Families who eat in the kitchen want one table for meals, cooking and homework. It should be a farmhouse table of solid wood, in the old style with turned legs and a dark finish. It seats six: two along each side and one at each end. It also needs a drawer for cutlery and linen, which someone can open while people sit along both sides.

The table stands in a heated home, where the air is dry in winter and damp in summer. The top must stay flat and must not split. People lean on the table, push it across the floor, sit on its ends and stand on anything low enough to step on. It arrives in one piece, carried by two people. The drawer must not fall out when pulled, yet must come out for cleaning.

| Need | Target or limit |
|---|---|
| Volume | 120 a year |
| Making cost | 900 euros at most |
| Height of top | 740 to 780 mm |
| Length | 1,800 mm at most |
| Doorway it must pass | 800 mm clear |
| Chairs | 450 mm wide, seats 450 mm high; four push in along the sides |
| Thigh room above the seat, at all six places | 130 mm at least |
| Mass | 80 kg at most |
| Load down, anywhere on the top or on a low part | 1,000 N |
| Push at the top, from side or end | 300 N |
| Drawer contents | 5 kg; a tray 400 x 370 x 60 mm |
| Drawer opening | 260 mm at least |
| Drawer pull, loaded | 30 N at most |

## Design

**What six chairs and a doorway fix**

The doorway sets the width. A 750 mm top passes an 800 mm opening upright, so the frame can be glued for good and needs no knock-down fittings. Two 450 mm chairs side by side need 900 mm between the legs. I allow 1,195 mm, and the top comes out 1,610 mm long. Stretching it to the 1,800 mm limit adds about 4.5 kg to the top alone, and six seats don't need it.

The top is 778 mm high and 45 mm thick, so the legs are 733 mm long. Aprons 115 mm deep leave 618 mm beneath them, which is 168 mm above a chair seat.

**Oak, and how much of it**

Pine would dent under daily use, and walnut would strain the cost limit. Oak is hard, strong along the grain and takes a dark stain. At 700 kg/m³ the top weighs 1.61 x 0.75 x 0.045 x 700 = 38 kg, more than half of the table's 68 kg. A 60 mm top would push the table just over 80 kg.

**A drawer that keeps out of people's laps**

A drawer in a long side would open into a diner and lower the frame over two seats. At the end it affects one seat only. The tray needs 60 mm of height. With its bottom, the drawer box is 81.5 mm high, and it runs 1.5 mm below a 20 mm top rail. The drawer rail therefore starts 103 mm below the top. It is 60 mm deep and 48 mm high and ends at 151 mm, which leaves 733 - 151 - 450 = 132 mm above a chair seat.

That seat sets the length of the legs. With legs 18 mm shorter, a 60 mm rail on 40 mm tenons would leave only 102 mm. To keep 130 mm there, the rail could be only 32 mm high, with tenons of about 22 mm, and their bending stress would be more than three times that of the 40 mm ones. The longer legs make room for a 48 mm rail on 36 mm tenons.

**Holding four legs square**

Rails around all four sides near the floor would stop chairs from pushing in. An H-shaped stretcher, centred 161 mm up, leaves the long sides open. Its centre piece lies flat, 100 x 42 mm, as a foot rest. A person standing at mid-span gives 1,000 x 1,205 / 4 = 301 Nm, or about 11 MPa. Oak breaks at about 90 MPa.

For a 300 N push I ignore the stretcher's help. Each leg takes 75 N at the floor. The highest neck is about 50 mm thick and 533 mm up, so it sees 40 Nm over 12,300 mm³, or 3 MPa. One leg taking the whole push would see 13 MPa.

The long aprons have 10 mm tenons, 82 mm high and 40 mm long. They are set 17.5 mm outward from the leg's centre. On the centreline, the two mortises in a rear leg would run into each other; here about 13 mm of wood stays between them.

The drawer end has no apron. Its rail has twin tenons at each end, which take 75 N x 733 mm = 55 Nm, about 16 MPa at the peg hole. A top rail, dovetailed down into the legs, ties them above the drawer.

**A top that changes width**

Oak moves about 1.5% across its grain in a year, some 11 mm over 750 mm. Screwed fast along both sides, the top would split. Five 150 mm planks are glued edge to edge, with a breadboard end, 60 mm wide, across each end to keep them flat. Each end is glued and pegged fast at the middle plank only. The outer tenons have pegs in slots with 5 mm of travel either way. The farthest, 300 mm from the middle, move 300 x 1.5% = 4.5 mm at most, so the ends don't force the top to split.

Wooden buttons hold the top to the frame. Their tongues enter 7 mm into 12 mm slots in the long aprons, so they too can move 5 mm either way. Two screws through the kicker fix the centre line.

**Running, tipping and stopping the drawer**

Metal slides would run more lightly, but they add cost and look wrong here. The drawer sides run instead on the drawer rail and on oak runners, with 1 mm of play at each side. As the drawer opens it wants to tip, and its back then bears up on the kicker, a strip along the middle. Where the drawer bears, it has polyethylene glide strips 2 mm thick: one under each side and one in the top of the back. They are let in flush, so the drawer keeps its play.

A turn button on the drawer's back rises 10.5 mm behind the top rail's rear edge and stops the drawer at 299 mm. About 143 mm of the drawer is then still inside the frame. Turned flat, the button passes under the rail and the drawer comes out. The drawer front's lip overlaps each leg by 7.5 mm, 2.5 mm of it on the flat past the leg's chamfer, and is the closing stop.

**Making 120 a year without special tools**

Most wooden pieces are sawn from planed oak, and their joints are routed. Small batches don't pay for special cutters, so most joints share a few sizes: 10 mm tenons, 10 mm pegs and mortises with round ends. One apron pattern and one runner pattern serve both sides.

Each leg is routed from a 75 mm square blank, a quarter of its shape from each face, and then sanded. A long lathe could turn the round parts, but the router also cuts the mortises of both blocks in the same set-up, so they can't be twisted against each other. The drawer bottom is 6 mm plywood, which is cheap and keeps its size.

Bought parts are the ring pull, glide strips, biscuits, screws, washers and nut. Screws, washers and nut are stainless, because oak attacks bare steel. Visible wood is stained and varnished after gluing; the faces that the glide strips run on stay bare, and the drawer's side guides are waxed.

**Putting it together**

1. Glue and peg the two end frames.
2. Join them with the long aprons and centre stretcher, and peg.
3. Screw on the runners, drop in the cross rails, fit the kicker and drop the top rail into the legs.
4. Stick the glide strips to the drawer, slide it in and fit its turn button from above, while the top is off.
5. Lay on the glued-up top, open the drawer, and screw up the buttons and kicker from below.

**Against the brief**

- Volume: 120 a year is ten a month, made in batches with standard cutters. Whether the workshop can keep that up isn't shown until the hours per table are worked out.
- Cost: not costed. Oak, wooden runners, shared patterns and the plywood bottom serve it, but wood, bought parts and labour must be priced against the 900 euros before release.
- Height and length: met, 778 and 1,610 mm.
- Doorway: met, 750 mm wide. Nothing latches the drawer, so it should be carried separately.
- Chairs: met along the sides. At the ends a chair's legs stop at the stretcher, about 137 mm in.
- Thigh room: met, with 168 mm at five places and 132 mm at the drawer end.
- Mass: met, 68 kg.
- Load down: met by calculation for the stretcher, at 11 MPa, and for a long apron taking it all at mid-span, 299 Nm over 49,000 mm³ or 6 MPa. With 1,000 N at the top's outer end, the five plank tenons see about 5 MPa at their peg slots if they share it evenly; at a corner, one tenon taking it all would see 1,000 x 40 / 1,500 = 27 MPa. Breadboard ends 100 mm wide would bring that to 53 MPa; the 60 mm ones hold the top flat less stiffly. Their grooved lips bend across the grain, so that load is to be tested.
- Push: met for strength, but not yet shown for tipping from the side. With legs 40 mm further in on each side, the empty table, with its feet blocked and pushed at its upper edge, would start to lift at about 667 x 311 / 778 = 267 N. Where they stand, it takes 667 x 351 / 778 = 301 N. That is barely over the limit, on an estimated mass, so a finished table must be pushed to check it. If it lifts, the legs must move outward: the top overhangs them by 12.5 mm, and using all of that adds about 11 N.
- Drawer contents: met, with 543 x 416 x 67 mm clear inside, in front of the turn button. Spread over the plywood bottom, 5 kg gives 49 x 543 / 8 = 3,300 Nmm, or about 1.2 MPa.
- Drawer opening: met as travel, 299 mm. The top overhangs the drawer, so only about 156 mm of the inside comes clear of its edge. The buyer must be asked which of the two the 260 mm means; if it is the clear part, the need is missed, and the drawer must travel further or the top overhang less.
- Drawer pull: to be tested. On waxed oak alone I estimate 18 to 42 N at the stop, depending on the wax, so dry runners would miss the target. The loaded drawer bears there with about 206 N in all, up and down, so the glide strips must keep the friction to 0.14 of that, and the pull must be measured on them.

One more trade-off is that the long edges will stand up to 3 mm proud of the breadboard ends, or short of them, as the seasons change.

**Open points**

A finished table must still pass these trials:

- Corner load and side push: no release until the table bears 1,000 N at a corner and stands firm under the 300 N side push.
- Glide strips: no release until the pull, measured on them, is 30 N at most.

Before release, the hours and cost per table must also be worked out, and the buyer must say which drawer opening the 260 mm means.

design.py (build123d, millimetres) builds the pieces and their assembly, and ends with product, the parts list, where each made piece names the folder of its shop programs.

FILE: design.py
"""Oak farmhouse table: plank top with breadboard ends, baluster legs, H-stretcher, and a drawer in the front end."""
from math import cos, radians, tan

from build123d import *


SIDES = (-1, 1)
UP, DOWN, LEFT, RIGHT, FRONT, REAR = (0, 0, 1), (0, 0, -1), (-1, 0, 0), (1, 0, 0), (0, -1, 0), (0, 1, 0)
STANDS, HANGS = (Align.CENTER, Align.CENTER, Align.MIN), (Align.CENTER, Align.CENTER, Align.MAX)


# Top
HEIGHT = 778
TOP_L, TOP_W, TOP_T = 1610, 750, 45
TOP_EDGE_R, TOP_END_R, TOP_CORNER_R = 5, 10, 8
BREADBOARD_W, TONGUE = 60, 15
PLANK_L = TOP_L - 2 * BREADBOARD_W
PLANK_W = TOP_W / 5
PLANK_XS = [n * PLANK_W for n in range(-2, 3)]
MOVEMENT = 5  # each edge of the top may swell or shrink so far
PLANK_TENON_W, PLANK_TENON_R = 60, 7
PLANK_MORTISE_W = PLANK_TENON_W + 2 * (PLANK_TENON_R + MOVEMENT)
BISCUIT_L, BISCUIT_W, BISCUIT_T = 56, 23, 4  # No. 20 biscuit
BISCUIT_SAW_D, BISCUIT_SLOT, BISCUIT_YS = 100, 12, (-600, -200, 200, 600)

# Legs, each from one square of oak; the front ones have longer upper blocks, for the drawer rail
LEG_X, LEG_Y, LEG_H = 325, 635, HEIGHT - TOP_T
BLOCK, BLOCK_CHAMFER, BLOCK_CORNER_R = 75, 5, 50
FRONT_BLOCK_H, REAR_BLOCK_H, LOWER_BLOCK_ZS = 205, 172, (96, 224)
COLLAR_R, POMMEL_H, POMMEL_R = 35, 20, 21
BELLY_R, BELLY_Z, WAIST_R, WAIST_DROP = 35.5, 305, 27, 138
END_SPAN, SIDE_SPAN = 2 * LEG_X - BLOCK, 2 * LEG_Y - BLOCK

# Frame; a drop is measured down from the underside of the top
APRON_H, APRON_SETBACK = 115, 7.5
APRON_T = 25
APRON_OFFSET = BLOCK / 2 - APRON_SETBACK - APRON_T / 2
INSIDE_X, INSIDE_Y = (centre + APRON_OFFSET - APRON_T / 2 for centre in (LEG_X, LEG_Y))
MOULD_H, MOULD_R, QUIRK, RAIL_FILLET = 12, 8, 3, 4
RAIL, RAIL_H, RAIL_DROP = BLOCK - 2 * APRON_SETBACK, 48, 127  # drawer rail: from front to back, its height, and the drop to its centre
TOP_RAIL_T, KICKER_W = 20, 50  # thicker than the buttons, so that a tipped drawer clears them
TOP_RAIL_W = 120  # its rear edge stops the drawer while a third of it is still guided
TOP_RAIL_BACK = TOP_RAIL_W - RAIL / 2
CROSS_Y, CROSS_H, HOUSING = 200, 100, 8
END_PLAY = 1  # of cross rails, kicker and runners in the glued-up frame
KICKER_L = LEG_Y - TOP_RAIL_BACK - CROSS_Y - APRON_T / 2 - END_PLAY
KICKER_Y = (KICKER_L + END_PLAY) / 2 + TOP_RAIL_BACK - LEG_Y
STRETCHER_Z, STRETCHER_H, STRETCHER_R = 161, 42, 5
END_STRETCHER_W, CENTRE_STRETCHER_W = 65, 100
OVOLO_R, OVOLO_STEP = 8, 1.5
CENTRE_SPAN = 2 * LEG_Y - END_STRETCHER_W

# Joints
FIT, GLUE_ROOM, MORTISE_R = 0.2, 1, 5
TENON_T, TENON_L = 10, 40
APRON_TENON_H, RAIL_TENON_H, STRETCHER_TENON_H = 82, 36, 26
HAUNCH_H, HAUNCH_L = 20, 10
APRON_TENON_DROP = HAUNCH_H + APRON_TENON_H / 2
TWINS = (-15, 15)  # centres of twin tenons
CENTRE_TENON_T, CENTRE_TENON_W = 14, 85
DOVETAIL_ANGLE, RAIL_TAIL_W, RAIL_TAIL_L = 14, 44, 30
SOCKET_R, RAIL_TAIL_R = 12.5, 8  # a leg's socket keeps the dovetail cutter's radius, and the tail is rounded below to suit
TAIL_SLOPE = tan(radians(DOVETAIL_ANGLE))
SOCKET_WAIST_R = SOCKET_R - (RAIL_TAIL_L - MORTISE_R) * TAIL_SLOPE + MORTISE_R / cos(radians(DOVETAIL_ANGLE)) - MORTISE_R
SOCKET_HALF, SOCKET_DROP = RAIL_TAIL_W / 2 - SOCKET_R, TOP_RAIL_T + FIT / 2 - SOCKET_WAIST_R
PEG_D, PEG_PROUD, PEG_INSET = 10, 1, 20
PEG_L, LONG_PEG_L = 40, BLOCK + 2 * PEG_PROUD
APRON_PEG_DROPS, RAIL_PEG_DROP, CENTRE_PEG_XS = (35, 87), 132, (-28, 28)
PEG_OFFSET = BLOCK / 2 - PEG_INSET
CENTRE_PEGS = [(x, end * (CENTRE_SPAN / 2 + PEG_INSET)) for end in SIDES for x in CENTRE_PEG_XS]
TOP_SCREW, RUNNER_SCREW, BOTTOM_SCREW = (5, 45), (4, 60), (3, 20)  # countersunk wood screws (diameter, length)
PILOT, SCREW_PLAY, TIP_ROOM = 0.7, 0.5, 1  # a pilot hole is 0.7 of its screw

# Drawer
FRONT_W, FRONT_H, FRONT_PROUD, FRONT_R, LOWER_LIP = 590, 113, 18, 2, 15
DRAWER_L, DRAWER_T, DRAWER_PLAY, HEADROOM = 450, 15, 1, 1.5
DRAWER_W, DRAWER_H = END_SPAN - 2 * DRAWER_PLAY, RAIL_DROP - RAIL_H / 2 - TOP_RAIL_T - HEADROOM
DRAWER_Y, DRAWER_Z = -LEG_Y - BLOCK / 2, LEG_H - RAIL_DROP + RAIL_H / 2
TAIL_W, TAIL_L, TAIL_T, TAIL_R, TAIL_ZS = 15, 10, 8, 3, (26, 47, 68)
SIDE_L = DRAWER_L - TAIL_L - DRAWER_T
BOTTOM_T, BOTTOM_Z, GROOVE, GROOVE_W = 6, 8, 6, 6.5
GROOVE_Z = BOTTOM_Z + GROOVE_W / 2
BOTTOM_W, BOTTOM_L = DRAWER_W - 2 * (DRAWER_T - GROOVE) - DRAWER_PLAY, DRAWER_L - TAIL_L + GROOVE - DRAWER_PLAY / 2
LEAD_IN = 3  # on the ends of the sides' guides
GLIDE_T, GLIDE_LEAD_IN, BACK_GLIDE_L = 2, 1.5, 60  # plastic strips, as wide as the drawer's boards are thick

# Opening stop: a turn button inside the drawer's back, beside the kicker
STOP_L, STOP_W, STOP_T, STOP_RISE = 60, 24, 8, 12
STOP_X, STOP_Z, STOP_SCREW = 65, DRAWER_H - 15, (4, 20)
WAVE_D, WAVE_T = 9, 0.5  # DIN 137 M4 wave washer, pressed flat behind the button to keep it as it is set
DRAWER_TRAVEL = DRAWER_L - DRAWER_T - WAVE_T - STOP_T - APRON_SETBACK - TOP_RAIL_W

# Runners
RUNNER_W, RUNNER_H, RUNNER_SCREW_YS, RUNNER_SINK = 60, 40, (-140, 140), 2.5
GUIDE_W, LEDGE_H = INSIDE_X - END_SPAN / 2, DRAWER_Z - (LEG_H - APRON_H)
RUNNER_L = SIDE_SPAN / 2 - CROSS_Y - APRON_T / 2 - END_PLAY
RUNNER_Y, RUNNER_SCREW_Z = (RUNNER_L + END_PLAY - SIDE_SPAN) / 2, (LEDGE_H + RUNNER_H) / 2
RUNNER_PILOTS = [(end * RUNNER_Y + y, RUNNER_SCREW_Z - APRON_H) for end in SIDES for y in RUNNER_SCREW_YS]
RUNNER_PILOT_DEPTH = RUNNER_SCREW[1] + RUNNER_SINK - GUIDE_W + TIP_ROOM
DRIVER_HOLE_D = 16  # lets a screwdriver reach the button above the runner

# Buttons, and the pilot holes (x, y) under each plank
SLOT_DROP, SLOT_DEPTH = 15, 12
SLOT_LIP = SLOT_DROP - (TENON_T + FIT) / 2
SIDE_SLOTS, CROSS_SLOTS = (RUNNER_Y, 0, -RUNNER_Y), (-PLANK_W, 0, PLANK_W)
BUTTON_L, BUTTON_T, BUTTON_HOLE, BUTTON_HEEL, BUTTON_GAP = 55, 18, 28, 15, 1
BUTTON_W, BUTTON_IN = KICKER_W - 2 * MOVEMENT, SLOT_DEPTH - MOVEMENT
BUTTON_REACH = BUTTON_HOLE - BUTTON_IN
BUTTON_YS = [face - BUTTON_REACH for face in (-CROSS_Y - APRON_T / 2, CROSS_Y - APRON_T / 2, INSIDE_Y)]
KICKER_SCREW_YS, KICKER_SINK = (-120, 120), 1  # they fix the top's centre line, sunk clear of the drawer
EDGE_PILOTS = [(INSIDE_X - BUTTON_REACH - PLANK_XS[-1], y) for y in SIDE_SLOTS]
INNER_PILOTS = [(0, y) for y in BUTTON_YS]
CENTRE_PILOTS = [(0, KICKER_Y + y) for y in KICKER_SCREW_YS] + INNER_PILOTS[1:]
TOP_PILOT_DEPTH = TOP_SCREW[1] - BUTTON_T + TIP_ROOM

# Ring pull
PULL_Z, EYE_OUT, EYE_D, EYE_BASE_D = 55, 7, 10, 12
ROSETTE_D, ROSETTE_T, PETAL_D, PETALS, PEARL_D = 26, 2, 8, 8, 3.5
RING_W, RING_H, RING_R, RING_WIRE = 60, 36, 17, 5
SWELL_L, SWELL_D, BEAD_D, BEAD_W = 36, 11, 13, 4.5
KNUCKLE_D, KNUCKLE_W = 7.5, 3
SHANK_D, SHANK_L = 4, 27  # M4, cut to length
WASHER_D, WASHER_BORE, WASHER_T = 12, 4.3, 1  # ISO 7093 M4
NUT_AF, NUT_HEX_T, NUT_T, NUT_COLLAR_D = 7, 3.2, 5, 6.6  # ISO 10511 M4
NUT_WELL_D, NUT_WELL = 16, 9  # keeps nut and shank out of the drawer, with room for a socket


def leg_outline(block_h):
    """Rises from the floor through (r, z); a third number is the radius of the arc that arrives there, negative in a cove."""
    (low, high), top = LOWER_BLOCK_ZS, LEG_H - block_h
    sweep_r = ((BELLY_R - WAIST_R) ** 2 + (top - WAIST_DROP - BELLY_Z) ** 2) / (2 * (BELLY_R - WAIST_R))
    ball = [(26, 0), (28, 48, 40)]
    ring_and_cove = [(33, 54), (33, 57, 3), (27, 64), (29, 72, -5), (COLLAR_R, 79, 8)]
    lower_block = [(COLLAR_R, low), (BLOCK_CORNER_R, low + POMMEL_H, POMMEL_R), (BLOCK_CORNER_R, high - POMMEL_H), (COLLAR_R, high, POMMEL_R)]
    base = [(34, 237), (32, 238), (30, 243, 8), (27, 248), (28, 256, -6), (31.5, 259), (31.5, 262, 2), (29, 266)]
    vase = [(BELLY_R, BELLY_Z, 120), (WAIST_R, top - WAIST_DROP, sweep_r), (26, top - 110, -80)]
    big_bead = [(28, top - 109), (31, top - 91, 10), (30.5, top - 87), (29, top - 86), (28.5, top - 83), (26, top - 77, -14)]
    small_bead = [(27, top - 52), (30, top - 51), (31, top - 38, 7)]
    neck = [(27, top - 33), (29, top - 20, -9), (31, top - 14, 8), (34, top - 11, 4)]
    upper_block = [(COLLAR_R, top), (BLOCK_CORNER_R, top + POMMEL_H, POMMEL_R), (BLOCK_CORNER_R, LEG_H)]
    points = ball + ring_and_cove + lower_block + base + vase + big_bead + small_bead + neck + upper_block
    with BuildLine(mode=Mode.PRIVATE) as outline:
        for start, end in zip(points, points[1:]):
            if len(end) == 3:
                RadiusArc(start[:2], end[:2], -end[2])
            else:
                Line(start[:2], end)
        Polyline(points[-1], (0, LEG_H), (0, 0), points[0])
    return outline.wire()


def mortise(width, depth=TENON_L + GLUE_ROOM, thickness=TENON_T):
    """Routed along +x for a tenon that is thick along y and wide along z; the round ends take the spare glue."""
    with BuildPart() as room:
        with BuildSketch(Plane.YZ):
            RectangleRounded(thickness + FIT, width + 2 * MORTISE_R, MORTISE_R)
        extrude(amount=depth)
    return room.part


def apron_mortise(side):
    """Mortise and haunch groove in an upper block's -x face, with peg holes from the y face on that side."""
    with BuildPart() as room:
        with Locations((-BLOCK / 2, side * APRON_OFFSET, LEG_H)):
            add(mortise(2 * HAUNCH_H, HAUNCH_L + GLUE_ROOM))
            with Locations((0, 0, -APRON_TENON_DROP)):
                add(mortise(APRON_TENON_H))
        with Locations([(-PEG_OFFSET, side * (BLOCK - PEG_L) / 2, LEG_H - drop) for drop in APRON_PEG_DROPS]):
            Cylinder(PEG_D / 2, PEG_L, rotation=(90, 0, 0))
    return room.part


def twin_mortise(width, z, peg_z):
    """Twin mortises in a block's -x face, and the peg hole through both."""
    with BuildPart() as room:
        with Locations([(-BLOCK / 2, y, z) for y in TWINS]):
            add(mortise(width))
        with Locations((-PEG_OFFSET, 0, peg_z)):
            Cylinder(PEG_D / 2, BLOCK, rotation=(90, 0, 0))
    return room.part


def button_slots(xs):
    """Slots in a rail's +y face."""
    with BuildPart() as room:
        with Locations([(x, APRON_T / 2, -SLOT_DROP) for x in xs]):
            add(mortise(KICKER_W, SLOT_DEPTH), rotation=(0, 90, -90))
    return room.part


def moulding(face_y, edge_z):
    """What the quirked bead takes off a rail's lower outer edge."""
    with BuildPart() as waste:
        with BuildSketch(Plane.YZ), Locations((face_y, edge_z)):
            Rectangle(MOULD_R, 2 * MOULD_R, align=(Align.MIN, Align.CENTER))
            Circle(MOULD_R, align=Align.MIN, mode=Mode.SUBTRACT)
            Polygon((0, MOULD_H - QUIRK), (QUIRK, MOULD_H), (0, MOULD_H), align=None)
        extrude(amount=TOP_L / 2, both=True)
    return waste.part


def dovetail(width, length, root_r):
    """A tail along +x on a strip of its board, with the router's radius at its root."""
    with BuildSketch() as tail:
        root = width / 2 - length * TAIL_SLOPE
        Polygon((0, -root), (length, -width / 2), (length, width / 2), (0, root), align=None)
        Rectangle(root_r, width + 1.5 * root_r, align=(Align.MAX, Align.CENTER))
        fillet(tail.vertices().sort_by_distance((0, 0, 0))[:2], root_r)
    return tail.sketch


def rail_socket():
    """Along +x and open above; the top rail's tail drops in and sits on its waist."""
    with BuildPart() as socket:
        with BuildSketch(Plane.XZ):
            add(dovetail(2 * SOCKET_R, RAIL_TAIL_L, MORTISE_R))
            split(bisect_by=Plane.XZ)
        extrude(amount=-SOCKET_HALF)
        revolve(socket.faces().sort_by(Axis.Y)[-1], Axis((0, SOCKET_HALF, 0), RIGHT), 90)
        mirror(about=Plane.XZ)
        with BuildSketch():
            add(dovetail(RAIL_TAIL_W, RAIL_TAIL_L, MORTISE_R))
        extrude(amount=SOCKET_DROP)
    return socket.part


def tail_sockets():
    """Half-blind sockets at both ends of a board whose inner face is y = 0 and looks to +y."""
    with BuildPart() as socket:
        with BuildSketch() as section:
            add(dovetail(TAIL_W, TAIL_L, TAIL_R))
        extrude(amount=-DRAWER_T)
        with BuildSketch():
            add(section.sketch)
            split(bisect_by=Plane.XZ, keep=Keep.BOTTOM)
        revolve(axis=Axis.X, revolution_arc=180)
    with BuildPart() as room:
        with Locations([Plane((DRAWER_W / 2 - TAIL_T, 0, z), x_dir=(0, -1, 0), z_dir=(-1, 0, 0)) for z in TAIL_ZS]):
            add(socket.part)
        mirror(about=Plane.YZ)
    return room.part


def screw_hole(screw, sunk=0):
    CounterSinkHole((screw[0] + SCREW_PLAY) / 2, screw[0] + sunk, counter_sink_angle=90)


def leg_blank(block_h):
    """A right-hand leg standing on z = 0, with its lower block mortised for the stretcher."""
    with BuildPart() as leg:
        Box(BLOCK, BLOCK, LEG_H, align=STANDS)
        chamfer(leg.edges().filter_by(Axis.Z), BLOCK_CHAMFER)
        with BuildSketch(Plane.XZ):
            make_face(leg_outline(block_h).edges())
        revolve(axis=Axis.Z, mode=Mode.INTERSECT)
        add(twin_mortise(STRETCHER_TENON_H, STRETCHER_Z, STRETCHER_Z), mode=Mode.SUBTRACT)
    return leg.part


def make_right_front_leg():
    with BuildPart() as leg:
        add(leg_blank(FRONT_BLOCK_H))
        with Locations((-BLOCK / 2, 0, LEG_H - SOCKET_DROP)):
            add(rail_socket(), mode=Mode.SUBTRACT)
        add(apron_mortise(1), rotation=(0, 0, -90), mode=Mode.SUBTRACT)
        add(twin_mortise(RAIL_TENON_H, LEG_H - RAIL_DROP, LEG_H - RAIL_PEG_DROP), mode=Mode.SUBTRACT)
    return leg.part


def make_right_rear_leg():
    with BuildPart() as leg:
        add(leg_blank(REAR_BLOCK_H))
        add(apron_mortise(1), mode=Mode.SUBTRACT)
        add(apron_mortise(-1), rotation=(0, 0, 90), mode=Mode.SUBTRACT)
    return leg.part


def make_left_front_leg():
    with BuildPart() as leg:
        mirror(make_right_front_leg(), about=Plane.YZ)
    return leg.part


def make_left_rear_leg():
    with BuildPart() as leg:
        mirror(make_right_rear_leg(), about=Plane.YZ)
    return leg.part


def apron(span, slots):
    """Along x, top edge at z = 0, moulded face to -y."""
    with BuildPart() as rail:
        Box(span, APRON_T, APRON_H, align=HANGS)
        add(moulding(-APRON_T / 2, -APRON_H), mode=Mode.SUBTRACT)
        Box(span + 2 * HAUNCH_L, TENON_T, HAUNCH_H, align=HANGS)
        with Locations((0, 0, -APRON_TENON_DROP)):
            Box(span + 2 * TENON_L, TENON_T, APRON_TENON_H)
        with Locations(Plane.XZ), Locations([(end * (span / 2 + PEG_INSET), -drop) for end in SIDES for drop in APRON_PEG_DROPS]):
            Hole(PEG_D / 2)
        add(button_slots(slots), mode=Mode.SUBTRACT)
    return rail.part


def make_long_apron():
    with BuildPart() as rail:
        add(apron(SIDE_SPAN, SIDE_SLOTS))
        # stopped housings seat the cross rails
        with Locations([(end * CROSS_Y, APRON_T / 2, 0) for end in SIDES]):
            add(mortise(2 * (CROSS_H - MORTISE_R), HOUSING, APRON_T), rotation=(0, 0, -90), mode=Mode.SUBTRACT)
        # runner pilots at both ends let one apron serve on either side
        with Locations(Plane.XZ.offset(-APRON_T / 2)), Locations(RUNNER_PILOTS):
            Hole(PILOT * RUNNER_SCREW[0] / 2, RUNNER_PILOT_DEPTH)
    return rail.part


def make_end_apron():
    return apron(END_SPAN, CROSS_SLOTS)


def make_drawer_rail():
    with BuildPart() as rail:
        Box(END_SPAN, RAIL, RAIL_H)
        add(moulding(-RAIL / 2, RAIL_FILLET - RAIL_H / 2), mode=Mode.SUBTRACT)
        with Locations([(0, y, 0) for y in TWINS]):
            Box(END_SPAN + 2 * TENON_L, TENON_T, RAIL_TENON_H)
        with Locations(Plane.XZ), Locations([(end * (END_SPAN / 2 + PEG_INSET), RAIL_DROP - RAIL_PEG_DROP) for end in SIDES]):
            Hole(PEG_D / 2)
    return rail.part


def make_top_rail():
    with BuildPart() as rail:
        with BuildSketch():
            with Locations((0, TOP_RAIL_BACK)):
                Rectangle(END_SPAN, TOP_RAIL_W, align=(Align.CENTER, Align.MAX))
            with PolarLocations(END_SPAN / 2, 2):
                add(dovetail(RAIL_TAIL_W - FIT, RAIL_TAIL_L - FIT, MORTISE_R))
        extrude(amount=-TOP_RAIL_T)
        fillet(rail.edges().group_by(Axis.Z)[0].filter_by(Axis.X, reverse=True), RAIL_TAIL_R)
        with BuildSketch(Plane.XY.offset(TENON_T - TOP_RAIL_T)), Locations((0, TOP_RAIL_BACK)):
            RectangleRounded(KICKER_W + 2 * MORTISE_R, 2 * SLOT_DEPTH, MORTISE_R)
        extrude(amount=-TOP_RAIL_T, mode=Mode.SUBTRACT)
    return rail.part


def make_cross_rail():
    with BuildPart() as rail:
        Box(2 * (INSIDE_X + HOUSING) - END_PLAY, APRON_T, CROSS_H, align=HANGS)
        fillet(rail.edges().filter_by(Axis.X).group_by(Axis.Z)[0], MORTISE_R)
        add(button_slots(CROSS_SLOTS), mode=Mode.SUBTRACT)
    return rail.part


def make_kicker():  # keeps the open drawer from tipping
    with BuildPart() as kicker:
        Box(KICKER_W, KICKER_L, TOP_RAIL_T, align=STANDS)
        Box(KICKER_W, KICKER_L + 2 * (SLOT_DEPTH - GLUE_ROOM), TENON_T, align=STANDS)
        with Locations([Location((0, y, 0), (180, 0, 0)) for y in KICKER_SCREW_YS]):
            screw_hole(TOP_SCREW, KICKER_SINK)
    return kicker.part


def make_runner():  # the bare ledge carries the drawer on its glide strips, and the waxed upright face guides it
    with BuildPart() as runner:
        Box(GUIDE_W, RUNNER_L, RUNNER_H, align=(Align.MIN, Align.CENTER, Align.MIN))
        chamfer(runner.edges().filter_by(Axis.Z).group_by(Axis.X)[0], LEAD_IN)
        Box(GUIDE_W, RUNNER_L, LEDGE_H, align=(Align.MIN, Align.CENTER, Align.MIN))
        # the ledge runs on past the leg to the drawer rail; both ends are alike, so one runner serves on either side
        Box(RUNNER_W - GUIDE_W, RUNNER_L + 2 * APRON_SETBACK, LEDGE_H, align=(Align.MAX, Align.CENTER, Align.MIN))
        with Locations([Location((0, y, RUNNER_SCREW_Z), (0, -90, 0)) for y in RUNNER_SCREW_YS]):
            screw_hole(RUNNER_SCREW, RUNNER_SINK)
        with Locations((GUIDE_W - BUTTON_REACH, 0, 0)):
            Hole(DRIVER_HOLE_D / 2)
    return runner.part

def make_end_stretcher():
    with BuildPart() as stretcher:
        Box(END_SPAN, END_STRETCHER_W, STRETCHER_H)
        fillet(stretcher.edges().filter_by(Axis.X).group_by(Axis.Z)[-1], STRETCHER_R)
        with Locations([(0, y, 0) for y in TWINS]):
            Box(END_SPAN + 2 * TENON_L, TENON_T, STRETCHER_TENON_H)
        with Locations((0, END_STRETCHER_W / 2, 0)):
            add(mortise(CENTRE_TENON_W, thickness=CENTRE_TENON_T), rotation=(0, 90, -90), mode=Mode.SUBTRACT)
        with Locations([(x, END_STRETCHER_W / 2 - PEG_INSET) for x in CENTRE_PEG_XS]):
            Hole(PEG_D / 2)
        with Locations(Plane.XZ), Locations([(end * (END_SPAN / 2 + PEG_INSET), 0) for end in SIDES]):
            Hole(PEG_D / 2)
    return stretcher.part


def make_centre_stretcher():
    with BuildPart() as stretcher:
        with Locations((0, 0, -OVOLO_STEP / 2)):
            Box(CENTRE_STRETCHER_W, CENTRE_SPAN, STRETCHER_H - OVOLO_STEP)
        fillet(stretcher.edges().filter_by(Axis.Y).group_by(Axis.Z)[-1], OVOLO_R)
        Box(CENTRE_STRETCHER_W - 2 * OVOLO_R, CENTRE_SPAN, STRETCHER_H)
        Box(CENTRE_TENON_W, CENTRE_SPAN + 2 * TENON_L, CENTRE_TENON_T)
        with Locations(CENTRE_PEGS):
            Hole(PEG_D / 2)
    return stretcher.part

def plank(jointed_sides, pilots, slotted):
    """Along y, underside at z = 0. Slotted peg holes let it move along the breadboard ends."""
    with BuildPart() as board:
        Box(PLANK_W, PLANK_L, TOP_T, align=STANDS)
        with BuildSketch(Plane.XY.offset(TOP_T / 2)) as tongues:
            Rectangle(PLANK_W, PLANK_L + 2 * TONGUE)
            Rectangle(PLANK_TENON_W, PLANK_L + 2 * TENON_L)
            fillet(tongues.vertices().sort_by_distance((0, 0, 0))[:4], PLANK_TENON_R)
            with Locations([(0, end * (PLANK_L / 2 + PEG_INSET)) for end in SIDES]):
                if slotted:
                    SlotCenterToCenter(2 * MOVEMENT, PEG_D, mode=Mode.SUBTRACT)
                else:
                    Circle(PEG_D / 2, mode=Mode.SUBTRACT)
        extrude(amount=TONGUE / 2, both=True)
        with Locations([(side * ((PLANK_W + BISCUIT_SAW_D) / 2 - BISCUIT_SLOT), y, TOP_T / 2) for side in jointed_sides for y in BISCUIT_YS]):
            Cylinder(BISCUIT_SAW_D / 2, BISCUIT_T, mode=Mode.SUBTRACT)
        with Locations(pilots):
            Hole(PILOT * TOP_SCREW[0] / 2, TOP_PILOT_DEPTH)
    return board.part


def make_centre_plank():
    return plank(SIDES, CENTRE_PILOTS, slotted=False)


def make_inner_plank():
    return plank(SIDES, INNER_PILOTS, slotted=True)


def make_edge_plank():
    with BuildPart() as board:
        add(plank([-1], EDGE_PILOTS, slotted=True))
        fillet(board.edges().group_by(Axis.X)[-1].sort_by(SortBy.LENGTH)[-2:], TOP_EDGE_R)
    return board.part


def make_breadboard_end():
    """Along x, underside at z = 0, grooved edge at y = 0."""
    with BuildPart() as board:
        Box(TOP_W, BREADBOARD_W, TOP_T, align=(Align.CENTER, Align.MIN, Align.MIN))
        fillet(board.edges().filter_by(Axis.Z).group_by(Axis.Y)[-1], TOP_CORNER_R)
        fillet(board.edges().filter_by(Axis.Y), TOP_EDGE_R)
        with BuildSketch(Plane.YZ):
            RectangleRounded(2 * BREADBOARD_W, TOP_T, TOP_END_R, align=(Align.CENTER, Align.MIN))
        extrude(amount=TOP_W, both=True, mode=Mode.INTERSECT)
        with Locations((0, 0, TOP_T / 2)):
            Box(TOP_W, 2 * (TONGUE + FIT), TONGUE + FIT, mode=Mode.SUBTRACT)
        with Locations([(x, 0, TOP_T / 2) for x in PLANK_XS]):
            add(mortise(PLANK_MORTISE_W, thickness=TONGUE), rotation=(0, 90, 90), mode=Mode.SUBTRACT)
        with Locations([(x, PEG_INSET) for x in PLANK_XS]):  # pegged from below
            Hole(PEG_D / 2, PEG_L)
    return board.part


def make_button():  # bears on its tongue and its heel, so that the screw draws the top down
    with BuildPart() as button:
        heel = BUTTON_L - BUTTON_HEEL
        with BuildSketch(Plane.XZ):
            Polygon((0, -BUTTON_T), (BUTTON_L, -BUTTON_T), (BUTTON_L, 0), (heel, 0), (heel, -BUTTON_GAP),
                    (SLOT_DEPTH, -BUTTON_GAP), (SLOT_DEPTH, -SLOT_LIP), (0, -SLOT_LIP), align=None)
        extrude(amount=BUTTON_W / 2, both=True)
        with Locations(Location((BUTTON_HOLE, 0, -BUTTON_T), (180, 0, 0))):
            screw_hole(TOP_SCREW)
    return button.part


def make_peg(length=PEG_L):
    with BuildPart() as peg:
        with Locations((0, 0, PEG_PROUD)):
            Cylinder(PEG_D / 2, length, align=HANGS)
        chamfer(peg.edges().filter_by(GeomType.CIRCLE), PEG_PROUD)
    return peg.part


def make_long_peg():
    return make_peg(LONG_PEG_L)


def make_drawer_front():
    """The back of its lip, which stops against the legs, is y = 0; the drawer's underside is z = 0."""
    with BuildPart() as front:
        with Locations((0, 0, -LOWER_LIP)):
            Box(FRONT_W, FRONT_PROUD, FRONT_H, align=(Align.CENTER, Align.MAX, Align.MIN))
        fillet(front.edges().group_by(Axis.Y)[0], FRONT_R)
        Box(DRAWER_W, TAIL_L, DRAWER_H, align=(Align.CENTER, Align.MIN, Align.MIN))
        with Locations((0, TAIL_L, 0)):
            add(tail_sockets(), mode=Mode.SUBTRACT)
        with BuildSketch(Plane.XZ.offset(-TAIL_L)), Locations((0, GROOVE_Z)):
            SlotCenterToCenter(BOTTOM_W + DRAWER_PLAY, GROOVE_W)
        extrude(amount=GROOVE, mode=Mode.SUBTRACT)
        with Locations(Plane((0, TAIL_L, PULL_Z), z_dir=REAR)):
            CounterBoreHole((SHANK_D + SCREW_PLAY) / 2, NUT_WELL_D / 2, NUT_WELL)
    return front.part


def make_drawer_back():  # ends above the bottom, which slides in under it
    with BuildPart() as back:
        with Locations((0, -DRAWER_T / 2, BOTTOM_Z + BOTTOM_T)):
            Box(DRAWER_W, DRAWER_T, DRAWER_H - BOTTOM_Z - BOTTOM_T, align=STANDS)
            Hole(PILOT * BOTTOM_SCREW[0] / 2, BOTTOM_SCREW[1] - BOTTOM_T + TIP_ROOM)
        with Locations((0, -DRAWER_T / 2, DRAWER_H)):  # lets in the glide strip that bears on the kicker
            Box(BACK_GLIDE_L, 2 * DRAWER_T, 2 * GLIDE_T, mode=Mode.SUBTRACT)
        add(tail_sockets(), mode=Mode.SUBTRACT)
        with Locations(Plane.XZ), Locations((-STOP_X, STOP_Z)):
            Hole(PILOT * STOP_SCREW[0] / 2)
    return back.part


def make_turn_button():
    """Upright it meets the top rail; turned flat it lets the drawer out. The longer end hangs down, so it stays upright on a slack screw."""
    with BuildPart() as button:
        with Locations((0, -STOP_T / 2, DRAWER_H + STOP_RISE - STOP_Z)):
            Box(STOP_W, STOP_T, STOP_L, align=HANGS)
        with Locations(Plane.XZ.offset(STOP_T)):
            screw_hole(STOP_SCREW)
    return button.part


def make_drawer_side():  # along x, outer face at y = 0
    with BuildPart() as side:
        with Locations((0, 0, GLIDE_T)):  # the glide strip makes up the height
            Box(SIDE_L, DRAWER_T, DRAWER_H - GLIDE_T, align=(Align.CENTER, Align.MIN, Align.MIN))
        with BuildSketch(Plane.XZ), Locations([(0, z) for z in TAIL_ZS]), PolarLocations(SIDE_L / 2, 2):
            add(dovetail(TAIL_W - FIT, TAIL_L - FIT, TAIL_R))
        extrude(amount=-TAIL_T)
        with Locations((0, DRAWER_T, GROOVE_Z)):
            Box(SIDE_L, 2 * GROOVE, GROOVE_W, mode=Mode.SUBTRACT)
    return side.part


def make_side_glide():  # along x, running face at z = 0
    with BuildPart() as glide:
        Box(SIDE_L, DRAWER_T, GLIDE_T, align=STANDS)
        chamfer(glide.edges().filter_by(Axis.Y).group_by(Axis.Z)[0], GLIDE_LEAD_IN)
    return glide.part


def make_back_glide():
    with BuildPart() as glide:
        Box(BACK_GLIDE_L, DRAWER_T, GLIDE_T, align=STANDS)
    return glide.part


def make_drawer_bottom():
    with BuildPart() as bottom:
        Box(BOTTOM_W, BOTTOM_L, BOTTOM_T, align=STANDS)
        with Locations(Location((0, (BOTTOM_L - DRAWER_T) / 2, 0), (180, 0, 0))):
            screw_hole(BOTTOM_SCREW)
    return bottom.part


def make_pull_eye():
    """Rosette, eye and M4 shank; the drawer's face is z = 0."""
    with BuildPart() as eye:
        with BuildSketch():
            Circle((ROSETTE_D - PETAL_D) / 2)
            with PolarLocations((ROSETTE_D - PETAL_D) / 2, PETALS):
                Circle(PETAL_D / 2)
        extrude(amount=ROSETTE_T)
        with Locations((0, 0, ROSETTE_T)), PolarLocations((ROSETTE_D - PETAL_D) / 2, PETALS):
            Sphere(PEARL_D / 2)
        Cone(EYE_BASE_D / 2, RING_WIRE / 2, EYE_OUT, align=STANDS)
        Cylinder(SHANK_D / 2, SHANK_L, align=HANGS)
        with Locations(Location((0, 0, EYE_OUT), (0, 90, 0))):
            Sphere(EYE_D / 2)
            Hole((RING_WIRE + FIT) / 2)
    return eye.part


def make_pull_ring():
    """An oval drop ring that hangs from the x axis, with a knuckle at each side of the eye and a beaded swelling for the finger."""
    with BuildPart() as ring:
        with BuildSketch(Plane.XY, mode=Mode.PRIVATE) as oval:
            RectangleRounded(RING_W, RING_H, RING_R, align=(Align.CENTER, Align.MAX))
        with BuildSketch(Plane.YZ):
            Circle(RING_WIRE / 2)
        sweep(path=oval.wire())
        with BuildSketch(), Locations((0, -RING_H)):
            Ellipse(SWELL_L / 2, SWELL_D / 2)
            with GridLocations(RING_WIRE, 0, 3, 1):
                SlotOverall(BEAD_D, BEAD_W, rotation=90)
            split(bisect_by=Plane.XZ.offset(RING_H))
        revolve(axis=Axis((0, -RING_H, 0), (1, 0, 0)))
        with BuildSketch():
            with GridLocations(EYE_D + KNUCKLE_W, 0, 2, 1):
                SlotOverall(KNUCKLE_D, KNUCKLE_W, rotation=90)
            split(bisect_by=Plane.XZ)
        revolve(axis=Axis.X)
    return ring.part


def make_washer(d=WASHER_D, thickness=WASHER_T):
    with BuildPart() as washer:
        Cylinder(d / 2, thickness, align=STANDS)
        Hole(WASHER_BORE / 2)
    return washer.part


def make_nut():
    with BuildPart() as nut:
        with BuildSketch():
            RegularPolygon(NUT_AF / 2, 6, major_radius=False)
        extrude(amount=NUT_HEX_T)
        Cylinder(NUT_COLLAR_D / 2, NUT_T, align=STANDS)
        Hole(SHANK_D / 2)
    return nut.part


def make_biscuit():
    with BuildPart() as biscuit:
        with BuildSketch():
            with BuildLine():
                for side in SIDES:
                    ThreePointArc((0, -BISCUIT_L / 2), (side * BISCUIT_W / 2, 0), (0, BISCUIT_L / 2))
            make_face()
        extrude(amount=BISCUIT_T / 2, both=True)
    return biscuit.part


def make_screw(d, length):
    with BuildPart() as screw:
        with BuildSketch(Plane.XZ):
            Polygon((0, 0), (0, -length), (d / 2, 1.2 * d - length), (d / 2, -d / 2), (d, 0), align=None)
        revolve(axis=Axis.Z)
    return screw.part


def at(x, y, z, turn=0):
    return Location((x, y, z), (0, 0, turn))


def facing(point, way):
    return Plane(point, z_dir=way).location


def copies(name, first, last):
    return [f"{name}-{n}" for n in range(first, last + 1)]


def glued(piece, *others):
    return [[other, piece, "glue"] for other in others]


def put(names, way, travel=60):
    return {"put": names, "from": way, "travel": travel}


def put_under(names, way, entry=RIGHT):
    """In between the legs, up inside the frame, and home from that way."""
    return {"put": names, "path": [Vector(way) * 150, (0, 0, -150), Vector(entry) * TOP_L]}


def put_inside(names):
    """Down into the drawer while the top is off, and home against its back."""
    return {"put": names, "path": [(0, -60, 0), (0, 0, 150)]}


if __name__ == "__main__":
    peg, long_peg, button, biscuit, top_screw = make_peg(), make_long_peg(), make_button(), make_biscuit(), make_screw(*TOP_SCREW)
    hands = ((-1, 180), (1, 0))
    face_x, face_y, peg_x, peg_y = LEG_X + BLOCK / 2, LEG_Y + BLOCK / 2, LEG_X - PEG_OFFSET, LEG_Y - PEG_OFFSET
    runners = [at(side * END_SPAN / 2, RUNNER_Y, LEG_H - APRON_H, turn) for side, turn in hands]
    buttons = [at(side * (INSIDE_X + BUTTON_IN), y, LEG_H, turn + 180) for side, turn in hands for y in SIDE_SLOTS]
    buttons += [at(x, y + BUTTON_HOLE, LEG_H, -90) for y in BUTTON_YS for x in CROSS_SLOTS if (x, y) != (0, BUTTON_YS[0])]
    drawer = at(0, DRAWER_Y, DRAWER_Z)
    stop = drawer * at(STOP_X, DRAWER_L - DRAWER_T - WAVE_T, STOP_Z)
    pull = drawer * Location((0, -FRONT_PROUD, PULL_Z), (90, 0, 0))
    assembly = Compound(children=[
        at(-LEG_X, -LEG_Y, 0) * make_left_front_leg(),  # Left front leg-1
        at(LEG_X, -LEG_Y, 0) * make_right_front_leg(),  # Right front leg-1
        at(-LEG_X, LEG_Y, 0) * make_left_rear_leg(),  # Left rear leg-1
        at(LEG_X, LEG_Y, 0) * make_right_rear_leg(),  # Right rear leg-1
        *[at(side * (LEG_X + APRON_OFFSET), 0, LEG_H, side * 90) * make_long_apron() for side in SIDES],  # Long apron
        at(0, LEG_Y + APRON_OFFSET, LEG_H, 180) * make_end_apron(),  # End apron-1
        at(0, -LEG_Y, LEG_H - RAIL_DROP) * make_drawer_rail(),  # Drawer rail-1
        at(0, -LEG_Y, LEG_H) * make_top_rail(),  # Top rail-1
        *[at(0, end * CROSS_Y, LEG_H, 180) * make_cross_rail() for end in SIDES],  # Cross rail
        at(0, KICKER_Y, LEG_H - TOP_RAIL_T) * make_kicker(),  # Kicker-1
        *[place * make_runner() for place in runners],  # Runner
        *[at(0, end * LEG_Y, STRETCHER_Z, turn + 180) * make_end_stretcher() for end, turn in hands],  # End stretcher
        at(0, 0, STRETCHER_Z) * make_centre_stretcher(),  # Centre stretcher-1
        at(0, 0, LEG_H) * make_centre_plank(),  # Centre plank-1
        *[at(side * PLANK_W, 0, LEG_H) * make_inner_plank() for side in SIDES],  # Inner plank
        *[at(side * 2 * PLANK_W, 0, LEG_H, turn) * make_edge_plank() for side, turn in hands],  # Edge plank
        *[at(0, end * PLANK_L / 2, LEG_H, turn) * make_breadboard_end() for end, turn in hands],  # Breadboard end
        *[at(x + PLANK_W / 2, y, HEIGHT - TOP_T / 2) * biscuit for x in PLANK_XS[:-1] for y in BISCUIT_YS],  # Biscuit
        *[facing((side * face_x, end * peg_y, LEG_H - drop), (side, 0, 0)) * peg for side in SIDES for end in SIDES for drop in APRON_PEG_DROPS],  # Peg
        *[facing((side * peg_x, face_y, LEG_H - drop), REAR) * peg for side in SIDES for drop in APRON_PEG_DROPS],  # Peg
        *[at(x, y, STRETCHER_Z + STRETCHER_H / 2) * peg for x, y in CENTRE_PEGS],  # Peg
        *[facing((x, end * (PLANK_L / 2 + PEG_INSET), LEG_H), DOWN) * peg for end in SIDES for x in PLANK_XS],  # Peg
        *[facing((side * peg_x, -face_y, LEG_H - RAIL_PEG_DROP), FRONT) * long_peg for side in SIDES],  # Long peg
        *[facing((side * peg_x, end * face_y, STRETCHER_Z), (0, end, 0)) * long_peg for end in SIDES for side in SIDES],  # Long peg
        *[place * button for place in buttons],  # Button
        *[place * facing((BUTTON_HOLE, 0, -BUTTON_T), DOWN) * top_screw for place in buttons],  # Top screw
        *[facing((0, KICKER_Y + y, LEG_H - TOP_RAIL_T + KICKER_SINK), DOWN) * top_screw for y in KICKER_SCREW_YS],  # Top screw
        *[place * facing((RUNNER_SINK, y, RUNNER_SCREW_Z), LEFT) * make_screw(*RUNNER_SCREW) for place in runners for y in RUNNER_SCREW_YS],  # Runner screw
        drawer * make_drawer_front(),  # Drawer front-1
        *[drawer * at(side * DRAWER_W / 2, TAIL_L + SIDE_L / 2, 0, side * 90) * make_drawer_side() for side in SIDES],  # Drawer side
        drawer * at(0, TAIL_L + SIDE_L, 0, 180) * make_drawer_back(),  # Drawer back-1
        drawer * at(0, DRAWER_L - BOTTOM_L / 2, BOTTOM_Z) * make_drawer_bottom(),  # Drawer bottom-1
        *[drawer * at(side * (DRAWER_W - DRAWER_T) / 2, TAIL_L + SIDE_L / 2, 0, 90) * make_side_glide() for side in SIDES],  # Side glide
        drawer * at(0, DRAWER_L - DRAWER_T / 2, DRAWER_H - GLIDE_T) * make_back_glide(),  # Back glide-1
        drawer * facing((0, DRAWER_L - DRAWER_T / 2, BOTTOM_Z), DOWN) * make_screw(*BOTTOM_SCREW),  # Bottom screw-1
        stop * facing((0, 0, 0), REAR) * make_washer(WAVE_D, WAVE_T),  # Wave washer-1
        stop * make_turn_button(),  # Turn button-1
        stop * facing((0, -STOP_T, 0), FRONT) * make_screw(*STOP_SCREW),  # Stop screw-1
        pull * make_pull_eye(),  # Pull eye-1
        pull * at(0, 0, EYE_OUT) * make_pull_ring(),  # Pull ring-1
        drawer * facing((0, TAIL_L - NUT_WELL, PULL_Z), REAR) * make_washer(),  # Washer-1
        drawer * facing((0, TAIL_L - NUT_WELL + WASHER_T, PULL_Z), REAR) * make_nut(),  # Nut-1
    ])

    stained = ["Left front leg", "Right front leg", "Left rear leg", "Right rear leg", "Long apron", "End apron",
               "Drawer rail", "Top rail", "End stretcher", "Centre stretcher", "Centre plank", "Inner plank", "Edge plank",
               "Breadboard end", "Peg", "Long peg", "Drawer front"]
    pale = ["Cross rail", "Kicker", "Runner", "Button", "Drawer side", "Drawer back", "Turn button"]
    stainless = {"material": "stainless steel 304", "finish": "stainless steel"}  # oak eats zinc and bare steel
    ring_pull = {"bought": "drop ring pull 65 x 45 with rosette and M4 shank", "material": "mild steel S235", "finish": "blackened steel"}
    moving = {
        "drawer": ["Drawer front-1", "Drawer side-1", "Drawer side-2", "Drawer back-1", "Drawer bottom-1", "Bottom screw-1", "Stop screw-1",
                   "Wave washer-1", "Pull eye-1", "Washer-1", "Nut-1", "Side glide-1", "Side glide-2", "Back glide-1"],
        "ring": ["Pull ring-1"],
        "turn button": ["Turn button-1"],
    }
    drawer_open = {"aside": {copy: [0, -DRAWER_TRAVEL, 0] for body in moving.values() for copy in body}}
    product = {
        "name": "Oak farmhouse table with end drawer",
        "yearly": 120,

        "pieces": {
            **{name: {"folder": name.lower().replace(" ", "_"), "material": "oak", "finish": "#4a280c stained oak" if name in stained else "oak"}
               for name in stained + pale},
            "Drawer bottom": {"folder": "drawer_bottom", "material": "plywood", "finish": "oak"},
            **{name: {"bought": f"self-adhesive glide strip {DRAWER_T} x {GLIDE_T}, cut to {length}", "material": "polyethylene PE-UHMW", "finish": "#f2f0e8 plastic"}
               for name, length in (("Side glide", SIDE_L), ("Back glide", BACK_GLIDE_L))},
            "Biscuit": {"bought": "joining biscuit No. 20", "material": "beech", "finish": "beech"},
            **{name: {"bought": f"WOOD {d}x{length}", **stainless}
               for name, (d, length) in (("Top screw", TOP_SCREW), ("Runner screw", RUNNER_SCREW), ("Bottom screw", BOTTOM_SCREW), ("Stop screw", STOP_SCREW))},
            "Pull eye": {**ring_pull, "threads": [{"male": True, "d": SHANK_D, "pitch": 0.7, "from": [0, 0, -FRONT_PROUD], "to": [0, 0, -SHANK_L]}]},
            "Pull ring": ring_pull,
            "Washer": {"bought": "large washer 4.3 x 12 x 1, ISO 7093", **stainless},
            "Wave washer": {"bought": "DIN137 M4", **stainless},
            "Nut": {"bought": "ISO10511 M4", **stainless},
        },
        "bodies": {"table": [], **moving},
        "joins": [
            *glued("Left front leg-1", "Long apron-1", "Drawer rail-1", "Top rail-1", "End stretcher-1", "Long peg-1", "Long peg-3", "Peg-1", "Peg-2"),
            *glued("Right front leg-1", "Long apron-2", "Drawer rail-1", "Top rail-1", "End stretcher-1", "Long peg-2", "Long peg-4", "Peg-5", "Peg-6"),
            *glued("Left rear leg-1", "Long apron-1", "End apron-1", "End stretcher-2", "Long peg-5", "Peg-3", "Peg-4", "Peg-9", "Peg-10"),
            *glued("Right rear leg-1", "Long apron-2", "End apron-1", "End stretcher-2", "Long peg-6", "Peg-7", "Peg-8", "Peg-11", "Peg-12"),
            *glued("End stretcher-1", "Centre stretcher-1", "Peg-13", "Peg-14", "Long peg-3", "Long peg-4"),
            *glued("End stretcher-2", "Centre stretcher-1", "Peg-15", "Peg-16", "Long peg-5", "Long peg-6"),
            *glued("Centre stretcher-1", *copies("Peg", 13, 16)),
            *glued("Long apron-1", "Cross rail-1", "Cross rail-2", "Runner-1", *copies("Peg", 1, 4)),
            *glued("Long apron-2", "Cross rail-1", "Cross rail-2", "Runner-2", *copies("Peg", 5, 8)),
            *glued("End apron-1", *copies("Peg", 9, 12)),
            *glued("Drawer rail-1", "Long peg-1", "Long peg-2"),
            *glued("Kicker-1", "Cross rail-1", "Top rail-1"),
            *glued("Inner plank-1", "Edge plank-1", "Centre plank-1", *copies("Biscuit", 1, 8)),
            *glued("Inner plank-2", "Edge plank-2", "Centre plank-1", *copies("Biscuit", 9, 16)),
            *glued("Centre plank-1", "Peg-19", "Peg-24", *copies("Biscuit", 5, 12)),
            *glued("Edge plank-1", *copies("Biscuit", 1, 4)),
            *glued("Edge plank-2", *copies("Biscuit", 13, 16)),
            # a breadboard end is glued to the centre tenon only, and its outer pegs only at their heads
            *glued("Breadboard end-1", "Centre plank-1", *copies("Peg", 17, 21)),
            *glued("Breadboard end-2", "Centre plank-1", *copies("Peg", 22, 26)),
            *glued("Drawer front-1", "Drawer side-1", "Drawer side-2"),
            *glued("Drawer back-1", "Drawer side-1", "Drawer side-2", "Back glide-1"),
            *glued("Drawer side-1", "Side glide-1"),
            *glued("Drawer side-2", "Side glide-2"),
        ],
        "joints": [
            {"name": "drawer", "type": "slide", "on": "table", "moves": "drawer", "at": [0, DRAWER_Y, DRAWER_Z], "axis": FRONT,
             "range": [0, DRAWER_TRAVEL]},
            {"name": "release", "type": "hinge", "on": "drawer", "moves": "turn button", "at": stop.position, "axis": REAR,
             "holds_by": ["Wave washer-1", "Turn button-1"]},
            {"name": "ring", "type": "hinge", "on": "drawer", "moves": "ring", "at": [0, DRAWER_Y - FRONT_PROUD - EYE_OUT, DRAWER_Z + PULL_Z],
             "axis": LEFT, "range": [0, 180], "slack": True},
        ],
        "stops": [*[{"joint": "drawer", "at": 0, "between": ["Drawer front-1", leg]} for leg in ("Left front leg-1", "Right front leg-1")],
                  {"joint": "drawer", "at": DRAWER_TRAVEL, "between": ["Turn button-1", "Top rail-1"]}],

        "order": [
            {"group": "rear frame", "steps": [
                {"put": ["Left rear leg-1"]}, put(["End stretcher-2", "End apron-1"], RIGHT), put(["Right rear leg-1"], RIGHT),
                put([*copies("Peg", 9, 12), *copies("Long peg", 5, 6)], REAR, 90)]},
            {"group": "top", "steps": [
                {"put": ["Edge plank-1"]},
                put(copies("Biscuit", 1, 4), RIGHT), put(["Inner plank-1"], RIGHT),
                put(copies("Biscuit", 5, 8), RIGHT), put(["Centre plank-1"], RIGHT),
                put(copies("Biscuit", 9, 12), RIGHT), put(["Inner plank-2"], RIGHT),
                put(copies("Biscuit", 13, 16), RIGHT), put(["Edge plank-2"], RIGHT),
                put(["Breadboard end-1"], FRONT), put(["Breadboard end-2"], REAR), put(copies("Peg", 17, 26), DOWN)]},
            {"group": "drawer", "steps": [
                {"put": ["Drawer side-1"]}, put(["Drawer front-1", "Drawer back-1"], RIGHT), put(["Drawer side-2"], RIGHT),
                put(["Drawer bottom-1"], REAR, DRAWER_L), put(["Bottom screw-1"], DOWN),
                put(["Side glide-1", "Side glide-2"], DOWN), put(["Back glide-1"], UP),
                put(["Pull eye-1", "Pull ring-1"], FRONT), put(["Washer-1"], REAR), put(["Nut-1"], REAR)]},
            {"put": ["Left front leg-1"]}, put(["End stretcher-1", "Drawer rail-1"], RIGHT), put(["Right front leg-1"], RIGHT),
            put(copies("Long peg", 1, 4), FRONT, 90),
            put(["Long apron-1", "Long apron-2", "Centre stretcher-1"], REAR), put(["@rear frame"], REAR),
            put(copies("Peg", 1, 4), LEFT), put(copies("Peg", 5, 8), RIGHT), put(copies("Peg", 13, 16), UP),
            put(["Runner-1", "Runner-2"], UP, 150), put(copies("Runner screw", 1, 2), RIGHT, 90), put(copies("Runner screw", 3, 4), LEFT, 90),
            put(["Cross rail-1", "Cross rail-2"], UP, APRON_H), put(["Kicker-1"], FRONT), put(["Top rail-1"], UP),
            put(["@drawer"], FRONT, DRAWER_L + 150), put_inside(["Wave washer-1"]), put_inside(["Turn button-1"]), put_inside(["Stop screw-1"]),
            put(["@top"], UP),
            *[step | drawer_open for step in (
                put_under(copies("Button", 1, 3), RIGHT), put_under(copies("Button", 4, 6), LEFT), put_under(copies("Button", 7, 14), FRONT),
                put_under(copies("Top screw", 1, 6), DOWN), put_under(copies("Top screw", 7, 16), DOWN, REAR))],
        ],
        "show": [{"move": {"ring": 75}, "seconds": 0.8}, {"move": {"drawer": DRAWER_TRAVEL}, "seconds": 2.2},
                 {"move": {"drawer": 0}, "seconds": 2.2}, {"move": {"ring": 0}, "seconds": 0.8}],
        "carries": [{"on": ["Centre plank-1"], "newtons": 1000}, {"on": ["Drawer bottom-1"], "newtons": 50}],
        "spec": {"size": [TOP_W, TOP_L, HEIGHT], "grams": 68000,
                 "work": [{"drive": "drawer", "by": "finger", "out": "drawer", "travel": DRAWER_TRAVEL}],
                 "loads": [{"on": "Edge plank-2", "newtons": 300, "way": LEFT}, {"on": "Breadboard end-1", "newtons": 300, "way": REAR},
                           {"on": "Breadboard end-2", "newtons": 1000, "way": DOWN}, {"on": "Centre stretcher-1", "newtons": 1000, "way": DOWN}]},
    }
